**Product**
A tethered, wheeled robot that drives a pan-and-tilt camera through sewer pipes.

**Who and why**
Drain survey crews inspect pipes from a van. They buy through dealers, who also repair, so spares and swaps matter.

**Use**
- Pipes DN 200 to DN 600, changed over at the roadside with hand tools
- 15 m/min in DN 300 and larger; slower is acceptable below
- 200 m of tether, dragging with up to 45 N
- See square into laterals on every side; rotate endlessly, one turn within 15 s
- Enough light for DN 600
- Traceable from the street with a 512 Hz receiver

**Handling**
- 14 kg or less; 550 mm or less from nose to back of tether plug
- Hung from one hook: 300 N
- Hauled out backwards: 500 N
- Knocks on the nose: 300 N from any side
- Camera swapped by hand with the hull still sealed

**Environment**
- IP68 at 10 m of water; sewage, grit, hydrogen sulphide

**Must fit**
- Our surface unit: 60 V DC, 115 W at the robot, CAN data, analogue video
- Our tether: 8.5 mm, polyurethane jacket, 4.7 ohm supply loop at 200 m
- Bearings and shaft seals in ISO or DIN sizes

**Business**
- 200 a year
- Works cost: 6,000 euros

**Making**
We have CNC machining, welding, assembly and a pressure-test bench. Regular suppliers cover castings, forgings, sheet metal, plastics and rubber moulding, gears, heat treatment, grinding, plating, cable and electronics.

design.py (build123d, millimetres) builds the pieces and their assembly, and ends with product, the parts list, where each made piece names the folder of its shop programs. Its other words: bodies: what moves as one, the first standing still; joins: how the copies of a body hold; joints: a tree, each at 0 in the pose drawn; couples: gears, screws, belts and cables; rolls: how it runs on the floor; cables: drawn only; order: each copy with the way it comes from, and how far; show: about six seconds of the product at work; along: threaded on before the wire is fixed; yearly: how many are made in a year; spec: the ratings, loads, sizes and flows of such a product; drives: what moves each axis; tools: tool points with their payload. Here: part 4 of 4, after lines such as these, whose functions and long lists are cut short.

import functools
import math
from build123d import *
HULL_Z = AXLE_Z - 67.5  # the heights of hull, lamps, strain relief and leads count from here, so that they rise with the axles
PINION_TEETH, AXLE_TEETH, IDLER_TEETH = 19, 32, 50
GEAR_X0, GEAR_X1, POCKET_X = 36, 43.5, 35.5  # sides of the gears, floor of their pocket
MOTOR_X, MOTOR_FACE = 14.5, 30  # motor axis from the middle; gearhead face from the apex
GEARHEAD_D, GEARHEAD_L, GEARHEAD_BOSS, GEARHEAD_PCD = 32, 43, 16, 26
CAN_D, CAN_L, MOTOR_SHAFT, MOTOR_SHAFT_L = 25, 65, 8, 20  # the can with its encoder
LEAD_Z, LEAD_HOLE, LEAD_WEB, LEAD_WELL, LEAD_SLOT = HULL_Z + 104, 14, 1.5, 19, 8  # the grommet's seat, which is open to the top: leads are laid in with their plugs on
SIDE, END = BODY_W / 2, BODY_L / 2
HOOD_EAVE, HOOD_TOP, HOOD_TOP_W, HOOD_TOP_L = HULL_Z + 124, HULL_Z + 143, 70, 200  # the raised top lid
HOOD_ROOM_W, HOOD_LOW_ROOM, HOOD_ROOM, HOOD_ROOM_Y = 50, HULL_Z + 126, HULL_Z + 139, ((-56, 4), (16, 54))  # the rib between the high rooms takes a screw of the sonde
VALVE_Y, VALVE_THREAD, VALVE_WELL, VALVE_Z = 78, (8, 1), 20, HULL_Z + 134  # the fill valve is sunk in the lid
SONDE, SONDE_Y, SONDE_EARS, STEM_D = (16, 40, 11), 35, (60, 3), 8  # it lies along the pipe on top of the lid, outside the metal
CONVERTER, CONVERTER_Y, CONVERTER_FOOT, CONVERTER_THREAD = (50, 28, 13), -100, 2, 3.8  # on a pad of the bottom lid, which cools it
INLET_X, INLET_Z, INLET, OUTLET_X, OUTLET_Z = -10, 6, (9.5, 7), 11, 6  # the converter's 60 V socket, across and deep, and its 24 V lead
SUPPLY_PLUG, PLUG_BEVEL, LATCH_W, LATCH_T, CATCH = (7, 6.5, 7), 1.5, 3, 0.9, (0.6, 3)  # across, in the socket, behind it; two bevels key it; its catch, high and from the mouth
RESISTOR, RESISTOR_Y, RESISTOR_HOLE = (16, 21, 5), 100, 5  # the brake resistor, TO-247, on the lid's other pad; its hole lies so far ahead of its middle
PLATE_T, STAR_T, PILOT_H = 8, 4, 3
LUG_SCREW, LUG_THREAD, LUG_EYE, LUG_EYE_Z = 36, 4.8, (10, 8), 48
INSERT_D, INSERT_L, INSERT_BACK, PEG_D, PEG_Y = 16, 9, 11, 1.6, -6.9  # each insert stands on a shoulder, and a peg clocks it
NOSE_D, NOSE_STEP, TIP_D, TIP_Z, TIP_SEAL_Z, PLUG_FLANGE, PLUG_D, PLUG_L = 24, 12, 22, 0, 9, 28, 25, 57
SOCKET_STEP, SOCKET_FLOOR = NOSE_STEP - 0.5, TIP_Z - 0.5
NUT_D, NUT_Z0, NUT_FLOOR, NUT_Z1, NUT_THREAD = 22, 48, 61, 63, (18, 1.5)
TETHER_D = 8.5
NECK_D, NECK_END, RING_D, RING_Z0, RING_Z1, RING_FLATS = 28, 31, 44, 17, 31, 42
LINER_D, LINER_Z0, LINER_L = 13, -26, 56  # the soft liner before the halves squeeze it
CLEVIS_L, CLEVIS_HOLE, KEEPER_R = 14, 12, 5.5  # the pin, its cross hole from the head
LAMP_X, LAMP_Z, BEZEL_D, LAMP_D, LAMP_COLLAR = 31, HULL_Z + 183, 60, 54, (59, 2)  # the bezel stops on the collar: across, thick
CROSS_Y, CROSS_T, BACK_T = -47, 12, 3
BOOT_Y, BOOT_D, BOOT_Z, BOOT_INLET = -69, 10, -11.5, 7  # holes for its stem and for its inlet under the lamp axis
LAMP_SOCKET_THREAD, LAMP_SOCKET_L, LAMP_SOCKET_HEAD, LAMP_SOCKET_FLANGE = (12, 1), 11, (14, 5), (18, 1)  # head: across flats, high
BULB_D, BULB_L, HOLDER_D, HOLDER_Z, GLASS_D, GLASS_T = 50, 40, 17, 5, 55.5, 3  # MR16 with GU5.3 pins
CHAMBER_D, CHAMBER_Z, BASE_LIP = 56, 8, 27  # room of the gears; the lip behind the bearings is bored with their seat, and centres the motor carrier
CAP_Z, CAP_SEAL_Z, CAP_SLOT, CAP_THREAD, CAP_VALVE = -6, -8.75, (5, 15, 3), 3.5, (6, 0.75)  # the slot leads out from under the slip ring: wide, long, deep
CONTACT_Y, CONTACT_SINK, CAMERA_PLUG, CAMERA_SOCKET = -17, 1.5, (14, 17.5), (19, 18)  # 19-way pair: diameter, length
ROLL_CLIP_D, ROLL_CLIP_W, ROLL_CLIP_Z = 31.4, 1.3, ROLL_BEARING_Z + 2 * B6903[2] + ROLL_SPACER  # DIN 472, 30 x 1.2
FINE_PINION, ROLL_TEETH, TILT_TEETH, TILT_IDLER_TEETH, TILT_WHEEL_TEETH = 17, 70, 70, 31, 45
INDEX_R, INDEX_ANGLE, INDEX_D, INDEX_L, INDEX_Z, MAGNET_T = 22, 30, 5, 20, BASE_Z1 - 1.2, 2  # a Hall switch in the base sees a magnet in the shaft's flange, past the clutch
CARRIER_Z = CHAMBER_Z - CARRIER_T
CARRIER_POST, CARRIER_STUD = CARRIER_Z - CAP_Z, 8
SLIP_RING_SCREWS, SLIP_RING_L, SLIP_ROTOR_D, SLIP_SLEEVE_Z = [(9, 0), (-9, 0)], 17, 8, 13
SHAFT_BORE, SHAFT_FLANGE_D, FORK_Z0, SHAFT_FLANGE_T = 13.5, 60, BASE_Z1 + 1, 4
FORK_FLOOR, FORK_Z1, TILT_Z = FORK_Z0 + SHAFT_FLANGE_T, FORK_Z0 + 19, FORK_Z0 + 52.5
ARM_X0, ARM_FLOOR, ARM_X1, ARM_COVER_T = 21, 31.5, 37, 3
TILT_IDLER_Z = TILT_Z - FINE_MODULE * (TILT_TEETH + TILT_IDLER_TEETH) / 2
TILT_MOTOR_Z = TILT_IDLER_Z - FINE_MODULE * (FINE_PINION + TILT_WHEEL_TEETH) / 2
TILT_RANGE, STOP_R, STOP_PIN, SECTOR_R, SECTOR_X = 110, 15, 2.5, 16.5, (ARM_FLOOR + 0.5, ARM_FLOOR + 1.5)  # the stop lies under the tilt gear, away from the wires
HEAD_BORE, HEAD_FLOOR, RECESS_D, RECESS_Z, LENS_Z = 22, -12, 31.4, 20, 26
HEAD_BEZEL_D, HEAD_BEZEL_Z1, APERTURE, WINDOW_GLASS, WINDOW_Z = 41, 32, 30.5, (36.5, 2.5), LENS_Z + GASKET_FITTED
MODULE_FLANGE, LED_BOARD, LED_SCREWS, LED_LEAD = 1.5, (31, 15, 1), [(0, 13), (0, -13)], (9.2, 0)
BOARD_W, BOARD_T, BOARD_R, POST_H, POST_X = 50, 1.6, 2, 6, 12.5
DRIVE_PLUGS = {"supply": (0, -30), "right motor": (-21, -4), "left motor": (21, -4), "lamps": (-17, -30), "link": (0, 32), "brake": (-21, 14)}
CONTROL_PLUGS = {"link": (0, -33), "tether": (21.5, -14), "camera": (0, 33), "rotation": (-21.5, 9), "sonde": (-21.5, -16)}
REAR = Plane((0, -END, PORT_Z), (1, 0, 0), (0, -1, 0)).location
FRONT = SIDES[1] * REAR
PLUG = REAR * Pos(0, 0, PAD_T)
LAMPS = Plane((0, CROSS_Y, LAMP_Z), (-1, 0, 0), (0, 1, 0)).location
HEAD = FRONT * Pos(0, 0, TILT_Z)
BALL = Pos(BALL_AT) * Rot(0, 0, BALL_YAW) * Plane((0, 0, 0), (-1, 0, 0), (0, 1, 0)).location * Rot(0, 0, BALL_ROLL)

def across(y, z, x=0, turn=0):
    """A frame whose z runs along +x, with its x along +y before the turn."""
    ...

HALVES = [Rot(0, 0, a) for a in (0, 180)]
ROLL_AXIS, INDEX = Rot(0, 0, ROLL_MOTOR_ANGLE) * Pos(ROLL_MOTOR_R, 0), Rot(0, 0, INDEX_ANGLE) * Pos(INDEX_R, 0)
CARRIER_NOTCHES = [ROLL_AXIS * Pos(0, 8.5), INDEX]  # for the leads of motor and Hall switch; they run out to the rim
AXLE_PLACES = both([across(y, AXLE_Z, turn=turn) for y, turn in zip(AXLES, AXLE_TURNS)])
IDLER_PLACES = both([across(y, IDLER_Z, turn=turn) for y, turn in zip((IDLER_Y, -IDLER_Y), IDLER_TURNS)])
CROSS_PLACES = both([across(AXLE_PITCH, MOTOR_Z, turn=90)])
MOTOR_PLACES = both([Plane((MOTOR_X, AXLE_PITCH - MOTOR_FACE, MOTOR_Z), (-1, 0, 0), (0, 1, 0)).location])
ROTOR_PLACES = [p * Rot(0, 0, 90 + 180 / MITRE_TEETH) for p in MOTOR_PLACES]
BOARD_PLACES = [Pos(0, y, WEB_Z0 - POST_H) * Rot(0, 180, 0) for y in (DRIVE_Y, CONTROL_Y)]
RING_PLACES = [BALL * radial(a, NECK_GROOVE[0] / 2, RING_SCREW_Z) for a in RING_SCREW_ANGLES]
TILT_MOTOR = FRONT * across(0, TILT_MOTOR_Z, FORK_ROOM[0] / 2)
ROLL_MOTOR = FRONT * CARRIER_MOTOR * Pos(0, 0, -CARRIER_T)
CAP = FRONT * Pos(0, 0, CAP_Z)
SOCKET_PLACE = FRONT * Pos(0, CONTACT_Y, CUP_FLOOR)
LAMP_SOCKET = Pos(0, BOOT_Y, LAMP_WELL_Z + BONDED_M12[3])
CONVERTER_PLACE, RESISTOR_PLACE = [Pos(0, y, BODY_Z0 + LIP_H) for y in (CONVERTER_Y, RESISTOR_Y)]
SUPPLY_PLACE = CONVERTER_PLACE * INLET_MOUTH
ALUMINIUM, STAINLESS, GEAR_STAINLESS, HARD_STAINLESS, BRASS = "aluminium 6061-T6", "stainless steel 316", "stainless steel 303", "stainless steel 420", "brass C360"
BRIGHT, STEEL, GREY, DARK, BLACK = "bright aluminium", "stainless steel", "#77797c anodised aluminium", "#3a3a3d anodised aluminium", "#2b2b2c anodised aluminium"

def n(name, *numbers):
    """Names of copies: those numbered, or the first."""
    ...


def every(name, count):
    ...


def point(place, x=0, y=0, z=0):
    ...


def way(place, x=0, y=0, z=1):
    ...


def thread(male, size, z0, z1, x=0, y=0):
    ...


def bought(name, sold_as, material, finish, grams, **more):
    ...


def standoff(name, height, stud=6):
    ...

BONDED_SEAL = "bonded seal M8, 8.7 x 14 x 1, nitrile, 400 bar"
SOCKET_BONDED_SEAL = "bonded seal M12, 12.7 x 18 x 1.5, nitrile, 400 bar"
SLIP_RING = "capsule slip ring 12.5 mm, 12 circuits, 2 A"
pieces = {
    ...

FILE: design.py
    **bought("Axle seal", "rotary shaft seal 17 x 28 x 7, type AS-P for 5 bar, nbr", "rubber NBR", "black rubber", 6),
    **bought("Rotation seal", "rotary shaft seal 20 x 30 x 7, type AS-P for 5 bar, nbr", "rubber NBR", "black rubber", 6),
    **bought("Tilt seal", "rotary shaft seal 15 x 21 x 4, type AS-P for 5 bar, nbr", "rubber NBR", "black rubber", 1.5),
    **bought("Wheel key", "parallel key DIN6885 A 4 x 4 x 10, stainless A4", "stainless steel A4", STEEL, 1.2),
    **standoff("Board post", POST_H), **standoff("Carrier post", CARRIER_POST, CARRIER_STUD),
    **bought("Fill valve", "gas fill valve M8 x 1 with sealing cap", STAINLESS, STEEL, 9, threads=[thread(True, VALVE_THREAD, 0, -9)]),
    **bought("Valve seal ring", BONDED_SEAL, STAINLESS, STEEL, 0.5), **bought("Valve seal lip", BONDED_SEAL, "rubber NBR", "black rubber", 0.05),
    **bought("Camera valve", "flush gas fill valve M6 x 0.75, self-sealing", STAINLESS, STEEL, 1.5, threads=[thread(True, CAP_VALVE, 0, -8)]),
    **bought("Sonde", "locating sonde 512 Hz, 5 V, potted, IP68, with lead and plug", "copper on ferrite in epoxy", "black plastic", 25),
    **bought("Converter", "isolated DC-DC converter, 36 to 75 V in, 24 V 160 W out, on a baseplate, with input fuse, filter, keyed input socket, and a 140 mm output lead with plug",
             "aluminium and epoxy", "black plastic", 45),
    **bought("Supply plug", "crimp plug, 4 ways at 3 mm, 5 A, 250 V, keyed, with latch", "PA6 V0", "white plastic", 1),
    **bought("Brake resistor", "thick-film power resistor TO-247, 18 ohm, 100 W on a heat sink, insulated back, with a 180 mm lead and plug", "alumina and epoxy", "black plastic", 6),
    **bought("Socket insert", "connector insert 16 mm, 8 pins, 7.5 A, keyed, sealed, with 180 mm leads", "PBT and gold-plated brass", "black plastic", 5),
    **bought("Plug insert", "connector insert 16 mm, 8 sockets, 7.5 A, keyed, sealed", "PBT and gold-plated brass", "black plastic", 5),
    **bought("Camera socket", "blind-mate panel socket, 19 ways, 3 A, IP68 when open, with leads", "stainless steel and gold-plated brass", STEEL, 18),
    **bought("Camera plug", "blind-mate panel plug, 19 ways, 3 A, IP68 when open, with leads", "stainless steel and gold-plated brass", STEEL, 10),
    **bought("Lamp socket", "bulkhead socket M12 x 1, 2 poles, 5 A, IP68 when open, with lead", "stainless steel and gold-plated brass", STEEL, 10, threads=[thread(True, LAMP_SOCKET_THREAD, 0, -LAMP_SOCKET_L)]),
    **bought("Lamp plug", "panel plug 8 mm, 2 poles, 5 A, IP68", "stainless steel and gold-plated brass", STEEL, 5),
    **bought("Lamp socket seal ring", SOCKET_BONDED_SEAL, STAINLESS, STEEL, 1), **bought("Lamp socket seal", SOCKET_BONDED_SEAL, "rubber NBR", "black rubber", 0.08),
    **bought("Index switch", "Hall switch 5 x 20, 3.3 V, with lead and plug", "brass and epoxy", "brass", 2),
    **bought("Index magnet", "disc magnet 5 x 2, samarium-cobalt, epoxy-coated", "samarium-cobalt", "black plastic", 0.3),
    **bought("Gland seal", "cable gland sealing sleeve 8.5 x 12 x 9", "rubber NBR", "black rubber", 0.7),
    **bought("Lanyard fork", "swaged fork terminal for 2.5 mm wire rope, pin 5", STAINLESS, STEEL, 11),
    **bought("Tow pin", "clevis pin ISO 2341 B 5 x 14", STAINLESS, STEEL, 2.8), **bought("Tow pin ring", "split ring 11 x 0.8", "stainless spring steel 301", STEEL, 0.14),
    **bought("Lanyard stop", "swaged round stop for 2.5 mm wire rope, 5 x 7", STAINLESS, STEEL, 0.8),
    **{name: entry for side in ("Right", "Left") for name, entry in bought(
        f"{side} lanyard", f"wire rope 2.5 mm 7 x 19, breaking load 3.5 kN, {side.lower()} length", STAINLESS, "#55565a steel", 8, flexible=True).items()},
    **bought("Clamp liner", "polyurethane hose 8 x 13, 56 long, slit", "rubber, polyurethane 80 Shore A", "#d9d5c3 rubber", 5.4),
    **bought("Lead grommet", "rubber grommet for a 14 mm hole, 14 x 10, 1.5 mm panel", "rubber NBR", "black rubber", 1.1),  # slit on fitting, to go round the leads
    **bought("Lead boot", "right-angle snap-in cable boot for holes of 7 and 10 mm, IP68", "silicone", "black rubber", 3.5),
    **bought("Bulb", "halogen reflector lamp MR16 GU5.3, 12 V 20 W, dichroic", "glass", "chrome", 24),
    **bought("Bulb holder", "ceramic lampholder GU5.3, 17 mm, with silicone leads", "ceramic", "white plastic", 5),
    **bought("Bulb cushion", "flat ring 47 x 50 x 1", "silicone", "#b5452a rubber", 0.3),
    **bought("Lamp glass", "borosilicate sight glass 55.5 x 3, ground to 0.05 in thickness", "glass", "clear", 16),
    **bought("Glass washer", "PTFE washer 47 x 55.5 x 0.25", "PTFE", "white plastic", 0.4),
    **bought("Camera window", "toughened glass window 36.5 x 2.5, ground to 0.05 in thickness", "glass", "clear", 7),
    **bought("Window washer", "PTFE washer 30.5 x 36.5 x 0.25", "PTFE", "white plastic", 0.2),
    **bought("Lens seal", "flat seal 11 x 19 x 1, matt black, self-adhesive", "rubber EPDM", "black rubber", 0.2),
    **bought("Camera module", "colour camera module 14 x 14, 1/4 inch CMOS, balanced video, 4 mm f/2 M12 lens with voice-coil focus and its driver, 15 V 1 W", "PC and glass", "black plastic", 10),
    **bought("Slip ring sleeve", "silicone tube 8 x 14, 8 long, slit", "silicone", "#d9d5c3 rubber", 0.8),
    **bought("Slip ring stator", SLIP_RING, "PC and gold-plated brass", "black plastic", 6), **bought("Slip ring rotor", SLIP_RING, "PC and gold-plated brass", "black plastic", 2),
}

bodies, joints, couples, joins = {"chassis": n("Body")}, [], [], []
AHEAD = [-1, 0, 0]  # turning about this axis rolls a wheel forward


def hinge(name, on, moves, place, axis, **more):
    joints.append({"name": name, "type": "hinge", "on": on, "moves": moves, "at": point(place), "axis": axis, **more})


def gears(follows, drive, ratio, follower, driver):
    couples.append({"follows": follows, "drive": drive, "ratio": ratio, "between": [follower, driver]})


def joined(how, *pairs):
    joins.extend([a, b, how] for first, second in pairs for a, b in zip(first, second if len(second) > 1 else second * len(first)))


for s, side in enumerate(("right", "left")):
    row = ("front", "middle", "rear")[:: 1 - 2 * s]  # from the axle that the pinion drives
    axles = [f"{side} wheels", f"{side} middle wheel", f"{side} {row[2]} wheel"]
    for k, (name, where) in enumerate(zip(axles, row)):
        a, w = 3 * s + k + 1, 2 * s + k // 2 + 1
        wheel = n("Middle hub", s + 1) + n("Middle tyre", s + 1) if k == 1 else [f"{part}-{w}" for part in ("Inner hub", "Inner tyre", "Wheel spacer", "Large hub", "Large tyre")]
        wheel += n("Spacer screw", *range(3 * w - 2, 3 * w + 1)) * (k != 1)
        bodies[f"{side} {where} axle"] = [f"{part}-{a}" for part in ("Axle", "Body bearing inner", "Cover bearing inner", "Wheel key", "Wheel washer", "Wheel screw")] + wheel
        hinge(name, "chassis", f"{side} {where} axle", AXLE_PLACES[a - 1] * Pos(0, 0, SIDE), AHEAD)
    for k, where in enumerate(row[::2]):
        name, i = f"{side} {where} idler", 2 * s + k + 1
        bodies[name] = n("Idler", i) + n("Idler bush", i)
        hinge(name, "chassis", name, IDLER_PLACES[i - 1] * Pos(0, 0, GEAR_X0 + 3), AHEAD)
        gears(name, axles[k], -AXLE_TEETH / IDLER_TEETH, f"Idler-{i}", f"Axle-{3 * s + k + 1}")
        gears(axles[k + 1], name, -IDLER_TEETH / AXLE_TEETH, f"Axle-{3 * s + k + 2}", f"Idler-{i}")
    shaft, rotor = f"{side} cross shaft", f"{side} motor"
    bodies[shaft] = [f"{part}-{s + 1}" for part in ("Cross shaft", "Shaft mitre gear", "Mitre pin", "Shaft circlip")] + n("Cross bearing inner", 2 * s + 1, 2 * s + 2)
    bodies[rotor] = [f"{part}-{s + 1}" for part in ("Drive motor shaft", "Motor bearing inner", "Motor mitre gear", "Mitre set screw")]
    hinge(shaft, "chassis", shaft, CROSS_PLACES[s], AHEAD)
    hinge(rotor, "chassis", rotor, MOTOR_PLACES[s], [0, 1, 0])
    gears(shaft, axles[0], -AXLE_TEETH / PINION_TEETH, f"Cross shaft-{s + 1}", f"Axle-{3 * s + 1}")
    gears(rotor, shaft, 1, f"Motor mitre gear-{s + 1}", f"Shaft mitre gear-{s + 1}")

bodies["fork"] = [*n("Camera shaft"), *every("Rotation bearing inner", 2), *n("Rotation gear"), *n("Clutch ring"), *n("Camera circlip"), *n("Slip ring rotor"), *n("Camera fork"), *n("Fork O-ring"),
                  *n("Slip ring sleeve"), *n("Index magnet"), *every("Tilt seal", 2),
                  *every("Fork screw", 4), *n("Tilt motor"), *every("Tilt motor screw", 2), *n("Tilt idler pin"), *n("Stop pin"), *every("Tilt bearing outer", 2),
                  *every("Arm O-ring", 2), *every("Arm cover", 2), *every("Arm screw", 8)]
bodies["head"] = [*n("Camera head"), *n("Gear trunnion"), *n("Tilt gear"), *n("Clutch ring", 2), *n("Cable trunnion"), *every("Tilt bearing inner", 2), *every("Trunnion O-ring", 2), *every("Trunnion set screw", 2),
                  *n("Camera module"), *n("LED board"), *every("LED screw", 2), *n("Window O-ring"), *n("Lens seal"), *n("Camera window"), *n("Window washer"), *n("Head bezel")]
bodies["rotation motor"] = n("Rotation motor shaft") + n("Camera pinion", 1)
bodies["tilt motor"] = n("Tilt motor shaft") + n("Camera pinion", 2)
bodies["tilt idler"] = n("Tilt idler") + n("Idler wheel")
hinge("camera rotation", "chassis", "fork", FRONT * Pos(0, 0, ROLL_CLIP_Z), [0, 1, 0])
hinge("rotation motor", "chassis", "rotation motor", ROLL_MOTOR, [0, 1, 0])
hinge("camera tilt", "fork", "head", HEAD, [1, 0, 0], range=[-TILT_RANGE, TILT_RANGE])
hinge("tilt idler", "fork", "tilt idler", FRONT * across(0, TILT_IDLER_Z, ARM_FLOOR), [1, 0, 0])
hinge("tilt motor", "fork", "tilt motor", TILT_MOTOR, [1, 0, 0])
gears("rotation motor", "camera rotation", -ROLL_TEETH / FINE_PINION, "Camera pinion-1", "Rotation gear-1")
gears("tilt idler", "camera tilt", -TILT_TEETH / TILT_IDLER_TEETH, "Tilt idler-1", "Tilt gear-1")
gears("tilt motor", "tilt idler", -TILT_WHEEL_TEETH / FINE_PINION, "Camera pinion-2", "Idler wheel-1")

BODY, FORK, COVERS = n("Body"), n("Camera fork"), n("Side cover", 1, 1, 1, 2, 2, 2)
# The other ring of each bearing is a push fit, so that axles, covers and trunnions come off by hand.
joined("press", (every("Body bearing outer", 6), BODY), (every("Cross bearing outer", 4), BODY), (every("Idler pin", 4), BODY), (every("Bracket dowel", 4), BODY),
       (every("Cover bearing outer", 6), COVERS), (every("Axle seal", 6), COVERS), (every("Idler bush", 4), every("Idler", 4)), (every("Motor bearing outer", 2), every("Motor bracket", 2)),
       (every("Mitre pin", 2), every("Cross shaft", 2)), (n("Mount pin"), n("Front plate")), (n("Plug key"), n("Plug shell")), (n("Lead boot"), n("Lamp bridge")),
       (n("Slip ring sleeve", 1, 1), n("Slip ring rotor") + n("Camera shaft")),
       (n("Rotation seal"), n("Camera base")), (every("Tilt seal", 2), FORK), (every("Tilt bearing outer", 2), FORK), (n("Tilt idler pin"), FORK), (n("Stop pin"), FORK),
       (every("Clutch ring", 2), n("Camera shaft") + n("Gear trunnion")), (every("Clutch ring", 2), n("Rotation gear") + n("Tilt gear")))
joined("overmould", *[(every(f"{size} tyre", count), every(f"{size} hub", count)) for size, count in (("Large", 4), ("Inner", 4), ("Middle", 2))])
joined("snap", (n("Lead boot"), n("Lamp back")), (n("Supply plug"), n("Converter")))
joined("linked", (every("Tow pin ring", 2), every("Tow pin", 2)))
# Gears are set in retaining compound. Inserts and panel connectors stand on shoulders and are sealed in epoxy, like the index switch and its magnet.
joined("glue", (n("Socket insert"), n("Socket shell")), (n("Plug insert"), n("Plug shell")), (n("Camera socket"), n("Front plate")), (n("Camera plug"), n("Camera cap")),
       (n("Lamp plug"), n("Lamp bridge")), (n("Index switch"), n("Camera base")), (n("Index magnet"), n("Camera shaft")), (n("Lens seal"), n("Camera window")),
       (every("Camera pinion", 2), n("Rotation motor shaft") + n("Tilt motor shaft")), (n("Idler wheel"), n("Tilt idler")), (every("Motor mitre gear", 2), every("Drive motor shaft", 2)))
LANYARDS = n("Right lanyard") + n("Left lanyard")
joined("crimp", (every("Lanyard fork", 2), LANYARDS), (every("Lanyard stop", 2), LANYARDS))
joined("clamp", (every("Ball clamp half", 2), n("Clamp liner")))


def put(names, source=None, travel=40, **more):
    return {"put": names, **({"from": source, "travel": travel} if source else {}), **more}


def group(name, *steps):
    return {"group": name, "steps": list(steps)}


def bearing(name, number):
    return n(f"{name} outer", number) + n(f"{name} inner", number)


def stretched(names):
    """O-rings and circlips are opened over what they sit on."""
    return {"put": names, "in_place": "opened"}


ABOVE, BELOW, FORWARD, BEHIND, OUT = [0, 0, 1], [0, 0, -1], [0, 1, 0], [0, -1, 0], ([1, 0, 0], [-1, 0, 0])
# All gear teeth, the tilt idler's pin, the lips of the shaft seals and the nitrile O-rings get lithium grease, NLGI 2, as they go in. The clutch rings stay dry.
order = [put(BODY), put(every("Bracket dowel", 4), ABOVE, 60)]
for s, out in enumerate(OUT):
    far, along = OUT[1 - s], way(MOTOR_PLACES[s])
    back = [-v for v in along]
    order += [*[put(bearing("Body bearing", 3 * s + k), out) for k in (1, 2, 3)], put(bearing("Cross bearing", 2 * s + 1), out), put(bearing("Cross bearing", 2 * s + 2), far),
              put(n("Idler pin", 2 * s + 1, 2 * s + 2), out),
              group(f"motor {s + 1}", put(n("Motor bracket", s + 1)), put(bearing("Motor bearing", s + 1), along), put(n("Lead grommet", s + 1), along),
                    put(n("Drive motor", s + 1) + n("Drive motor shaft", s + 1), back),
                    put(n("Motor screw", *range(4 * s + 1, 4 * s + 5)), along), put(n("Motor mitre gear", s + 1), along), put(n("Mitre set screw", s + 1), way(ROTOR_PLACES[s], 1, 0, 0))),
              put([f"@motor {s + 1}"], ABOVE, 60), put(n("Bracket screw", 2 * s + 1, 2 * s + 2), BELOW, 60)]
for s, out in enumerate(OUT):
    order += [put(n("Shaft mitre gear", s + 1), path=[[8 * v for v in OUT[1 - s]], [0, 0, 50]]), put(n("Cross shaft", s + 1), out, 90),
              stretched(n("Shaft circlip", s + 1)), put(n("Mitre pin", s + 1), ABOVE)]
for s, out in enumerate(OUT):
    three = range(3 * s + 1, 3 * s + 4)
    order += [put(n("Axle", *three), out)]
    for i in (2 * s + 1, 2 * s + 2):
        order += [group(f"idler {i}", put(n("Idler", i)), put(n("Idler bush", i), out)), put([f"@idler {i}"], out)]
    order += [put(n("Side O-ring", s + 1), out),
              group(f"cover {s + 1}", put(n("Side cover", s + 1)), put(n("Axle seal", *three), OUT[1 - s]), *[put(bearing("Cover bearing", a), OUT[1 - s]) for a in three]),
              put([f"@cover {s + 1}"], out, 60), put(n("Cover screw", *range(12 * s + 1, 12 * s + 13)), out)]
order += [
    put(every("Board post", 8), BELOW, 60), put(n("Drive board") + n("Control board"), BELOW, 60), put(every("Board screw", 8), BELOW, 60),
    # The insert's leads go through the shell with bare crimp contacts, which are then clicked into their two plugs.
    group("rear plate", put(n("Rear plate")), put(n("Socket O-ring"), BEHIND), put(n("Socket shell"), BEHIND), put(every("Socket screw", 4), FORWARD),
          put(n("Socket insert"), BEHIND), put(n("Lifting plate"), BEHIND), put(n("Lug screw"), BEHIND)),
    put(n("End O-ring", 1), BEHIND), put(["@rear plate"], BEHIND), put(every("Rear screw", 4), BEHIND),
    group("front plate", put(n("Front plate")), put(n("Mount pin"), FORWARD), put(n("Camera socket"), BEHIND)),
    put(n("End O-ring", 2), FORWARD), put(["@front plate"], FORWARD, 50), put(every("Front screw", 4), FORWARD),
    # The top lid goes on first: its two leads drop through the web, and every plug of the boards is made from below.
    group("sonde", put(n("Sonde")), stretched(n("Stem O-ring", 1))),
    group("top lid", put(n("Top lid")), put(n("Valve seal ring") + n("Valve seal lip"), ABOVE), put(n("Fill valve"), ABOVE), put(n("Lamp socket seal ring") + n("Lamp socket seal"), ABOVE),
          put(n("Lamp socket"), ABOVE), put(["@sonde"], ABOVE), put(every("Sonde screw", 2), ABOVE)),
    put(n("Top O-ring"), ABOVE), put(["@top lid"], ABOVE), put(every("Lid screw", 8), ABOVE),
    # Converter and resistor lie on heat-conducting grease. The lid's three leads are plugged with it 100 mm off the body, and their slack folds in under the boards.
    group("bottom lid", put(n("Bottom lid")), put(n("Converter"), ABOVE), put(every("Converter screw", 2), ABOVE), put(n("Brake resistor"), ABOVE), put(n("Resistor screw"), ABOVE),
          put(n("Supply plug"), FORWARD, 20)),
    put(n("Bottom O-ring"), BELOW), put(["@bottom lid"], BELOW), put(every("Bottom screw", 8), BELOW),
    group("tilt idler", put(n("Tilt idler")), put(n("Idler wheel"), OUT[0])),
    group("fork", put(FORK), put(n("Tilt seal", 1), OUT[1]), put(n("Tilt seal", 2), OUT[0]), put(bearing("Tilt bearing", 1), OUT[1]), put(bearing("Tilt bearing", 2), OUT[0]),
          put(n("Tilt idler pin"), OUT[1]), put(n("Stop pin"), OUT[1]),
          put(n("Tilt motor") + n("Tilt motor shaft"), path=[[10.5, 0, 0], [0, -30, 0]]), put(every("Tilt motor screw", 2), OUT[1]), put(n("Camera pinion", 2), OUT[1]),
          put(["@tilt idler"], OUT[1]), put(n("Fork O-ring"), BEHIND)),
    group("gear trunnion", put(n("Gear trunnion")), stretched(n("Trunnion O-ring", 1)), put(n("Clutch ring", 2), OUT[1]), put(n("Tilt gear"), OUT[1])),
    group("cable trunnion", put(n("Cable trunnion")), stretched(n("Trunnion O-ring", 2))),
    group("camera shaft", put(n("Camera shaft")), put(n("Index magnet"), BEHIND)),
    # The clutch ring is pressed into its gear on the bench. A tube on both then presses them onto the shaft, whose flange stands on the anvil before the fork is on.
    group("rotation gear", put(n("Rotation gear")), put(n("Clutch ring"), BEHIND)),
    group("carrier", put(n("Motor carrier")), put(n("Rotation motor") + n("Rotation motor shaft"), FORWARD), put(every("Rotation motor screw", 2), BEHIND), put(n("Camera pinion", 1), BEHIND)),
    group("cap", put(n("Camera cap")), stretched(n("Cap O-ring")), put(n("Camera plug"), FORWARD), put(n("Camera valve"), BEHIND),
          put(n("Slip ring stator") + n("Slip ring rotor"), FORWARD), put(every("Slip ring screw", 2), FORWARD), put(n("Slip ring sleeve"), FORWARD)),
    group("window", put(n("Camera window")), put(n("Lens seal"), BEHIND)),

    # The head goes into the fork empty. The slip ring's six-way plug is led through arm and trunnion and out at the head's mouth, where it meets the camera module.
    group("camera", put(n("Camera base")), put(n("Index switch"), BEHIND, 60), put(bearing("Rotation bearing", 1), FORWARD), put(n("Bearing spacer"), FORWARD),
          put(bearing("Rotation bearing", 2), FORWARD), stretched(n("Bore circlip")), put(n("Rotation seal"), FORWARD), put(n("Locking ring"), FORWARD), put(["@camera shaft"], FORWARD, 50),
          put(["@carrier"], BEHIND, 60), put(every("Carrier post", 3), BEHIND), put(["@rotation gear"], BEHIND), stretched(n("Camera circlip")),
          put(["@cap"], BEHIND), put(every("Cap screw", 3) + every("Cap screw seal", 3), BEHIND),
          put(["@fork"], FORWARD), put(every("Fork screw", 4), FORWARD, 90), put(n("Camera head"), FORWARD, 70), put(["@gear trunnion"], OUT[1]), put(["@cable trunnion"], OUT[0]),
          put(every("Trunnion set screw", 2), FORWARD), put(n("Camera module"), FORWARD), put(n("LED board"), FORWARD), put(every("LED screw", 2), FORWARD),
          put(n("Window O-ring"), FORWARD), put(["@window"], FORWARD), put(n("Window washer"), FORWARD), put(n("Head bezel"), FORWARD),
          put(n("Arm O-ring", 1), OUT[1]), put(n("Arm O-ring", 2), OUT[0]), put(n("Arm cover", 1), OUT[1]), put(n("Arm cover", 2), OUT[0]),
          put(n("Arm screw", 1, 2, 3, 4), OUT[1]), put(n("Arm screw", 5, 6, 7, 8), OUT[0])),
    put(n("Camera O-ring"), FORWARD), put(["@camera"], FORWARD, 50),
    *[group(f"lamp {k}", put(n("Lamp housing", k)), stretched(n("Lamp O-ring", k)),
            *[put(n(part, k), FORWARD, 70) for part in ("Bulb holder", "Bulb", "Bulb cushion", "Glass O-ring", "Lamp glass", "Glass washer", "Lamp bezel")]) for k in (1, 2)],
    group("lamp head", put(n("Lamp crosspiece")), put(["@lamp 1"], FORWARD), put(["@lamp 2"], FORWARD), put(n("Lamp back O-ring"), BEHIND), put(n("Lamp back"), BEHIND),
          put(every("Lamp screw", 4), BEHIND), put(n("Lead boot"), BEHIND), put(n("Lamp bridge"), BELOW), put(every("Foot screw", 2), BELOW), put(n("Lamp plug"), BELOW), stretched(n("Stem O-ring", 2))),
    put(["@lamp head"], ABOVE), put(every("Bridge screw", 2), ABOVE, 70),
]
for a, place in enumerate(AXLE_PLACES, 1):
    order += [put(n("Wheel key", a), way(place, 1, 0, 0), 10)]
for a, w in ((2, 1), (5, 2), (1, 1), (3, 2), (4, 3), (6, 4)):
    out, sizes = OUT[a > 3], ("Middle",) if a in (2, 5) else ("Inner", "Large")
    order += [group(f"{size} wheel {w}", put(n(f"{size} hub", w)), put(n(f"{size} tyre", w), OUT[a < 4])) for size in sizes]
    order += [put([f"@{sizes[0]} wheel {w}"], out, 50), put(n("Wheel washer", a), out), put(n("Wheel screw", a), out)]
    if "Large" in sizes:
        order += [put(n("Wheel spacer", w), out), put([f"@Large wheel {w}"], out, 50), put(n("Spacer screw", *range(3 * w - 2, 3 * w + 1)), out)]
# The tether is plugged in and pinned on with the wheels in place.
order += [
    group("plug", put(n("Plug shell")), put(n("Plug key"), ABOVE), stretched(n("Plug O-ring")), put(n("Plug insert"), FORWARD), put(n("Plug collar"), BEHIND, 50), put(n("Gland seal"), BEHIND),
          put(n("Gland follower"), BEHIND), put(n("Gland nut"), BEHIND)),
    put(["@plug"], BEHIND),
    group("tow ring", put(n("Tow ring")), put(every("Lanyard stop", 2), way(BALL, 0, 0, -1)), put(LANYARDS, in_place="threaded"), put(every("Lanyard fork", 2), FORWARD)),
    group("strain relief", put(n("Clamp liner")), *[put(n(part, k), way(BALL * half, 1, 0, 0)) for part in ("Ball clamp half", "Clamp screw") for k, half in enumerate(HALVES, 1)],
          put(["@tow ring"], way(BALL)), *[put(n("Ring screw", k), way(p)) for k, p in enumerate(RING_PLACES, 1)]),
    put(["@strain relief"], BEHIND), *[put(n("Tow pin", k), path=[[(CLEVIS_L + 1) * out[0], 0, 0], [0, -40, 0]]) for k, out in enumerate(OUT, 1)], stretched(every("Tow pin ring", 2)),
]


def cable(d, finish, *through):
    return {"d": d, "finish": finish, "through": [list(stop) for stop in through]}


def stop(place, x, y, z, heading, body="chassis"):
    return body, point(place, x, y, z), way(place, *heading)


def free(x, y, z, heading):
    """A stop in the open, with its height counted from HULL_Z."""
    return stop(Pos(0, 0, HULL_Z), x, y, z, heading)


def plug(board, name, heading):
    """The mouth of a board's plug: heading 1 leaves it, -1 enters it."""
    return stop(BOARD_PLACES[board], *(DRIVE_PLUGS, CONTROL_PLUGS)[board][name], BOARD_T + 7, (0, 0, heading))


X, Y, Z, BACK_X, BACK_Y, BACK_Z = (1, 0, 0), (0, 1, 0), (0, 0, 1), (-1, 0, 0), (0, -1, 0), (0, 0, -1)
MOTOR_PLUG_Z = -GEARHEAD_L - CAN_L - 3

# Rails
#   60 V, 3.5 A: fixed, from the surface unit, on two tether cores out and two back (4.7 ohm at 200 m, which leaves 49 V at 115 W).
#                Its latching stop button cuts this rail, and with it every drive. It ends in the supply plug, in the socket of the converter, which has its own fuse.
#   24 V, 6.6 A: the converter's isolated, current-limited output, so that the tether's drop reaches neither the lamps nor the ground of CAN and video.
#                Motors 2 x 0.9 A (the drive board's limit) behind F1, 4 A; lamps 1.7 A behind F2, 2.5 A; control board 0.5 A behind F3, 1 A.
#                When the crawler is hauled out, live or dead, its motors feed this rail: a brake chopper, which runs from that, holds it under 27 V.
#   15 V, 1 A:   converter U5 on the control board; camera module, LED ring and both camera bridges (which run their 12 V motors at 80 % at most).
#   5 V, 1 A:    converter U6 on the control board; sonde and regulator U7.
#   3.3 V, 0.3 A: regulator U7 on the control board; processor, CAN, sensors, the four encoders and the index switch.
# Loads
#   right and left drive motor with encoder: bridges U1 and U2 of the drive board, plugs J2 and J3, six-core leads. Shorted windings brake them.
#   brake resistor, 18 ohm: comparator U4 and switch Q3 of the drive board (on at 26.9 V, off at 25.8), plug J6. It takes 1.5 A, 40 W; the tyres slide at 0.9 A.
#   two 12 V lamps in series: switch Q1 of the drive board, plug J4, the socket in the lid, the lamp's plug, and two single cores through the boot.
#   rotation motor with encoder, and index switch: bridge U3 and plug J4 of the control board, 7 ways of the camera's socket and plug, and a keyed plug each under the cap.
#   tilt motor with encoder, LED ring, camera module: bridge U4 and plug J3 of the control board, the other 12 ways, then the slip ring and the hollow shaft.
#                The slip ring's leads end in two keyed six-way plugs, 3.2 x 4 across: one for the tilt motor, and one that passes the hollow trunnion to the module.
#                The module drives its own focus from a logic signal, and passes the LED ring's two cores on.
#   CAN and video pairs of the tether: plug J2 of the control board. Sonde: plug J5. Inclinometer and 30 bar pressure sensor sit on that board.
INSERT_END, SOCKET_END = SOCKET_FLOOR - INSERT_L, -CAMERA_SOCKET[1]
ROTOR_END, ARM_LEAD = CAP_Z + SLIP_RING_L + 11.1, 1.6 - ARM_X1
cables = [
    cable(TETHER_D, "#2a2b2d rubber", stop(PLUG, 0, 0, TIP_Z + INSERT_L, Z), stop(PLUG, 0, 0, NUT_Z1 + 2, Z), free(-22, -270, 52, (-0.4, -1, -0.35)), free(-47, -345, 40, BACK_Y),
          free(-14, -412, 48, (0.7, -1, 0.1)), stop(BALL, 0, 0, NECK_END + 4, BACK_Z), stop(BALL, 0, 0, LINER_Z0 - 2, BACK_Z),
          free(40, -600, 54, (0.2, -1, 0.05)), free(62, -720, 62, (0.15, -1, 0.08))),
    # The service loops of the bottom lid: 60 V in, 24 V out, brake resistor.
    cable(3, "red plastic", stop(PLUG, 1, -2.5, INSERT_END, BACK_Z), free(1, -126, 73.5, Y), free(-15, -96, 58, (-0.6, 1, -0.4)), free(-24.5, -62, 42, (0, 1, -0.1)), free(-24.5, -38, 41, Y),
          free(-14.5, -28, 41, X), free(-4.5, -38, 41, BACK_Y), stop(SUPPLY_PLACE, 0, 0, SUPPLY_PLUG[2], BACK_Z)),
    cable(3, "red plastic", stop(CONVERTER_PLACE, OUTLET_X, CONVERTER[1] / 2, OUTLET_Z, Y), free(22, -52, 41, (0.1, 1, 0)), free(22, -34, 41, Y), free(12, -24, 41, BACK_X), free(2, -34, 41, BACK_Y),
          free(0, -65, 42, BACK_Y), free(0, -76, 53, Z), plug(0, "supply", -1)),
    cable(2.5, "white plastic", stop(RESISTOR_PLACE, 0, -RESISTOR[1] / 2, RESISTOR[2] / 2, BACK_Y), free(11, 76, 41, X), free(23, 64, 41, BACK_Y), free(12, 53, 41, BACK_X), free(-9, 41, 41, BACK_Y),
          free(10, 29, 41, X), free(21, 16, 41, BACK_Y), free(21, -8, 43, (0, -1, 0.2)), free(21, -22, 47, (0, -1, 0.2)), plug(0, "brake", -1)),
    cable(3, "grey plastic", stop(PLUG, -2, 2, INSERT_END, BACK_Z), free(-2, -122, 78, Y), free(-8, -92, 62, (0, 1, -0.5)), free(-10, -60, 52, Y), free(-11, -24, 51, Y), free(-21, 5, 50, Y),
          plug(1, "tether", -1)),
    cable(3, "black plastic", stop(MOTOR_PLACES[0], 0, 0, MOTOR_PLUG_Z, BACK_Z), stop(Location(), MOTOR_X, -72, LEAD_Z - 2, BACK_Y), free(19, -91, 82, BACK_Z), free(21, -74, 50, Y), free(21, -61, 50, Y),
          plug(0, "right motor", -1)),
    cable(3, "black plastic", stop(MOTOR_PLACES[1], 0, 0, MOTOR_PLUG_Z, BACK_Z), stop(Location(), -MOTOR_X, 72, LEAD_Z - 2, Y), free(-19, 91, 82, BACK_Z), free(-16, 66, 43, BACK_Y), free(-16, -10, 44, BACK_Y),
          free(-21, -39, 49, BACK_Y), plug(0, "left motor", -1)),
    cable(2.5, "white plastic", plug(0, "lamps", 1), free(15, -83, 55, BACK_Y), free(11, -92, 70, Z), free(11, -91, 86, Z), stop(Location(), 12, -78, LEAD_Z + 1.5, Y), stop(Location(), 12, -68, LEAD_Z + 1.5, Y),
          free(5, -59, 114, Z), stop(LAMP_SOCKET, 0, 0, -LAMP_SOCKET_L, Z)),
    cable(1.5, "white plastic", stop(Location(), -0.8, BOOT_Y, HOOD_TOP + 6, Z), stop(Location(), -0.8, BOOT_Y, LAMP_Z + BOOT_Z - 5, Z), stop(LAMPS, 0.8, BOOT_Z, -CROSS_T - 3, Z),
          stop(LAMPS, 1.5, BOOT_Z, -CROSS_T + 2.5, (0.4, 0, 1)), stop(LAMPS, 8, BOOT_Z + 2.5, -CROSS_T + 4, (1, 0.37, 0)),
          stop(LAMPS, LAMP_X - 5, 0, -CROSS_T + 3, X), stop(LAMPS, LAMP_X, 0, -3, Z), stop(LAMPS, LAMP_X, 0, HOLDER_Z, Z)),
    cable(1.5, "white plastic", stop(LAMPS, LAMP_X, 2, HOLDER_Z, BACK_Z), stop(LAMPS, LAMP_X, 2, -3, BACK_Z), stop(LAMPS, LAMP_X - 6, 2, -CROSS_T + 3, BACK_X),
          stop(LAMPS, 6 - LAMP_X, 2, -CROSS_T + 3, BACK_X), stop(LAMPS, -LAMP_X, 2, -3, Z), stop(LAMPS, -LAMP_X, 2, HOLDER_Z, Z)),
    cable(1.5, "white plastic", stop(LAMPS, -LAMP_X, 0, HOLDER_Z, BACK_Z), stop(LAMPS, -LAMP_X, 0, -3, BACK_Z), stop(LAMPS, 5 - LAMP_X, 0, -CROSS_T + 3, X),
          stop(LAMPS, -8, BOOT_Z + 2.5, -CROSS_T + 4, (1, -0.37, 0)), stop(LAMPS, -1.5, BOOT_Z, -CROSS_T + 2.5, (0.4, 0, -1)), stop(LAMPS, -0.8, BOOT_Z, -CROSS_T - 3, BACK_Z),
          stop(Location(), 0.8, BOOT_Y, LAMP_Z + BOOT_Z - 5, BACK_Z), stop(Location(), 0.8, BOOT_Y, HOOD_TOP + 6, BACK_Z)),
    # The link between the boards is 50 mm long and wired pin to pin. Its two headers face opposite ways, so its cores cross in the loop.
    cable(2, "grey plastic", plug(0, "link", 1), free(0, -16, 49, BACK_Z), free(0, -8, 41.5, Y), free(0, 0, 49, Z), plug(1, "link", -1)),
    cable(2, "grey plastic", plug(1, "sonde", 1), free(14, 30, 46, Y), free(-6, 78, 48, Y), free(-11, 92, 70, Z), free(-11, 91, 86, Z), stop(Location(), -12, 78, LEAD_Z + 1.5, BACK_Y),
          stop(Location(), -12, 68, LEAD_Z + 1.5, BACK_Y), free(-7, 52, 120, (0.2, -1, 0.7)), stop(Location(), 0, SONDE_Y, HOOD_ROOM - 1, Z)),
    cable(2.5, "black plastic", plug(1, "rotation", 1), free(18, 54, 50, (-0.3, 1, 0)), free(6, 90, 57, (-0.2, 1, 0.1)), stop(SOCKET_PLACE, -3, 0, SOCKET_END, Z)),
    cable(3, "grey plastic", plug(1, "camera", 1), free(0, 75, 51, Y), stop(SOCKET_PLACE, 2, 0, SOCKET_END, Z)),
    cable(2.5, "grey plastic", stop(CAP, -2, CONTACT_Y, 0, Z), stop(CAP, -11, -11, 3.5, (-1, 1, 0)), stop(CAP, -15, 2, 2.5, Y), stop(CAP, -8, 15, 3, X), stop(CAP, 0, 13.5, -0.5, (0, -1, -0.6)),
          stop(CAP, 0, 8, -1.5, BACK_Y), stop(CAP, 0, 0, -1.3, BACK_Y)),
    cable(2, "black plastic", stop(CAP, -4, CONTACT_Y - 2, 0, Z), stop(CAP, -13, -11, 2, (-1, 1, 0)), stop(CAP, -20, -2, 3, (-0.5, 1, 0.3)),
          stop(FRONT * CARRIER_NOTCHES[0], 0, 0, CARRIER_Z - 1, Z), stop(FRONT * CARRIER_NOTCHES[0], 0, -0.5, CHAMBER_Z + 24, Z), stop(ROLL_MOTOR, 6, 0, -30, BACK_X)),
    cable(1.5, "black plastic", stop(CAP, 3, CONTACT_Y, 0, Z), stop(CAP, 12, -11, 3, (1, 1, 0)), stop(CAP, 20, 2, 3, Y), stop(FRONT * INDEX, 0, 0, CARRIER_Z - 1, Z),
          stop(FRONT * INDEX, 0, 0, INDEX_Z - INDEX_L, Z)),
    cable(2.6, "grey plastic", stop(FRONT, -1, -1, ROTOR_END, Z, "fork"), stop(FRONT, -2, -2, FORK_Z0 - 3, Z, "fork"), stop(FRONT, -12, -2, FORK_FLOOR + 4, (-1, 0, 0.3), "fork"),
          stop(FRONT, -27, 0, TILT_MOTOR_Z, BACK_X, "fork"), stop(FRONT, ARM_LEAD, 0, TILT_MOTOR_Z + 9, Z, "fork"), stop(FRONT, ARM_LEAD, 0, TILT_Z - 9, Z, "fork"),
          stop(HEAD, -27, 0, 0, X, "head"), stop(HEAD, -10, 1, -1.5, X, "head"), stop(HEAD, 0, 2.5, RECESS_Z - 16, Z, "head")),
    cable(2, "black plastic", stop(FRONT, 1, 2, ROTOR_END, Z, "fork"), stop(FRONT, 0, 3, FORK_Z0 - 2, Z, "fork"), stop(FRONT, -10, 4, FORK_FLOOR + 1.6, BACK_X, "fork"),
          stop(FRONT, -17, 4, FORK_FLOOR + 6, Z, "fork"), stop(TILT_MOTOR, 3, 2, -32, Z, "fork")),
    cable(1.5, "red plastic", stop(HEAD, 0, -3.5, RECESS_Z - 16, BACK_Z, "head"), stop(HEAD, 5, -2, -1, X, "head"), stop(HEAD, *LED_LEAD, 6, Z, "head"),
          stop(HEAD, *LED_LEAD, RECESS_Z + MODULE_FLANGE, Z, "head")),
]

WHEEL_SPEED = round(60 * 6 * PINION_TEETH / AXLE_TEETH)  # degrees a second: 15.7 m/min on the large wheels
product = {
    "name": "Tethered sewer inspection crawler",
    "yearly": 200,
    "pieces": pieces,
    "bodies": bodies,
    "joins": joins,
    "joints": joints,
    "couples": couples,
    "drives": [
        *[{"joint": f"{side} wheels", "by": [f"Drive motor-{k}", f"Drive motor shaft-{k}"], "rated": 2.7, "peak": 2.7, "speed": WHEEL_SPEED, "brake": False} for k, side in ((1, "right"), (2, "left"))],
        {"joint": "camera rotation", "by": ["Rotation motor-1", "Rotation motor shaft-1"], "rated": 0.5, "peak": 0.75, "speed": 29, "brake": False},
        {"joint": "camera tilt", "by": ["Tilt motor-1", "Tilt motor shaft-1"], "rated": 0.3, "peak": 0.75, "speed": 30, "brake": False},
    ],
    "tools": [{"on": "Camera window-1", "at": point(HEAD, z=HEAD_BEZEL_Z1), "payload_kg": 0}],  # the camera is the payload
    "rolls": {"along": FORWARD, "wheels": [["right wheels", "Large tyre-1"], ["right rear wheel", "Large tyre-2"], ["left wheels", "Large tyre-3"], ["left front wheel", "Large tyre-4"]]},
    "cables": cables,
    "order": order,
    "show": [
        {"light": True, "seconds": 0.4},
        {"move": {"roll": 420}, "seconds": 2},
        {"move": {"camera tilt": 90}, "seconds": 1},
        {"move": {"camera rotation": 360}, "seconds": 2, "steady": True},
        {"move": {"camera tilt": -60}, "seconds": 1},
        {"move": {"camera tilt": 0, "roll": 0}, "seconds": 1.6},
    ],
    "spec": {"grams": 11000, "volts": 60, "watts": 115, "ip": 68,
             # Lowered by its eye, the crawler hangs nose down; it is pulled out by the lanyards; hull and camera are each filled with nitrogen.
             "loads": [{"on": "Lifting plate-1", "newtons": 300, "way": [0, -0.96, 0.28], "at": point(REAR, 0, LUG_EYE_Z + 4, PLATE_T + STAR_T / 2)},
                       *[{"on": fork, "newtons": 250, "way": BEHIND} for fork in every("Lanyard fork", 2)], {"in": "Body-1", "bar": 1.1}, {"in": "Camera base-1", "bar": 1.1},
                       {"joint": "right wheels", "newton_metres": 2.7}, {"joint": "left wheels", "newton_metres": 2.7}]},
}
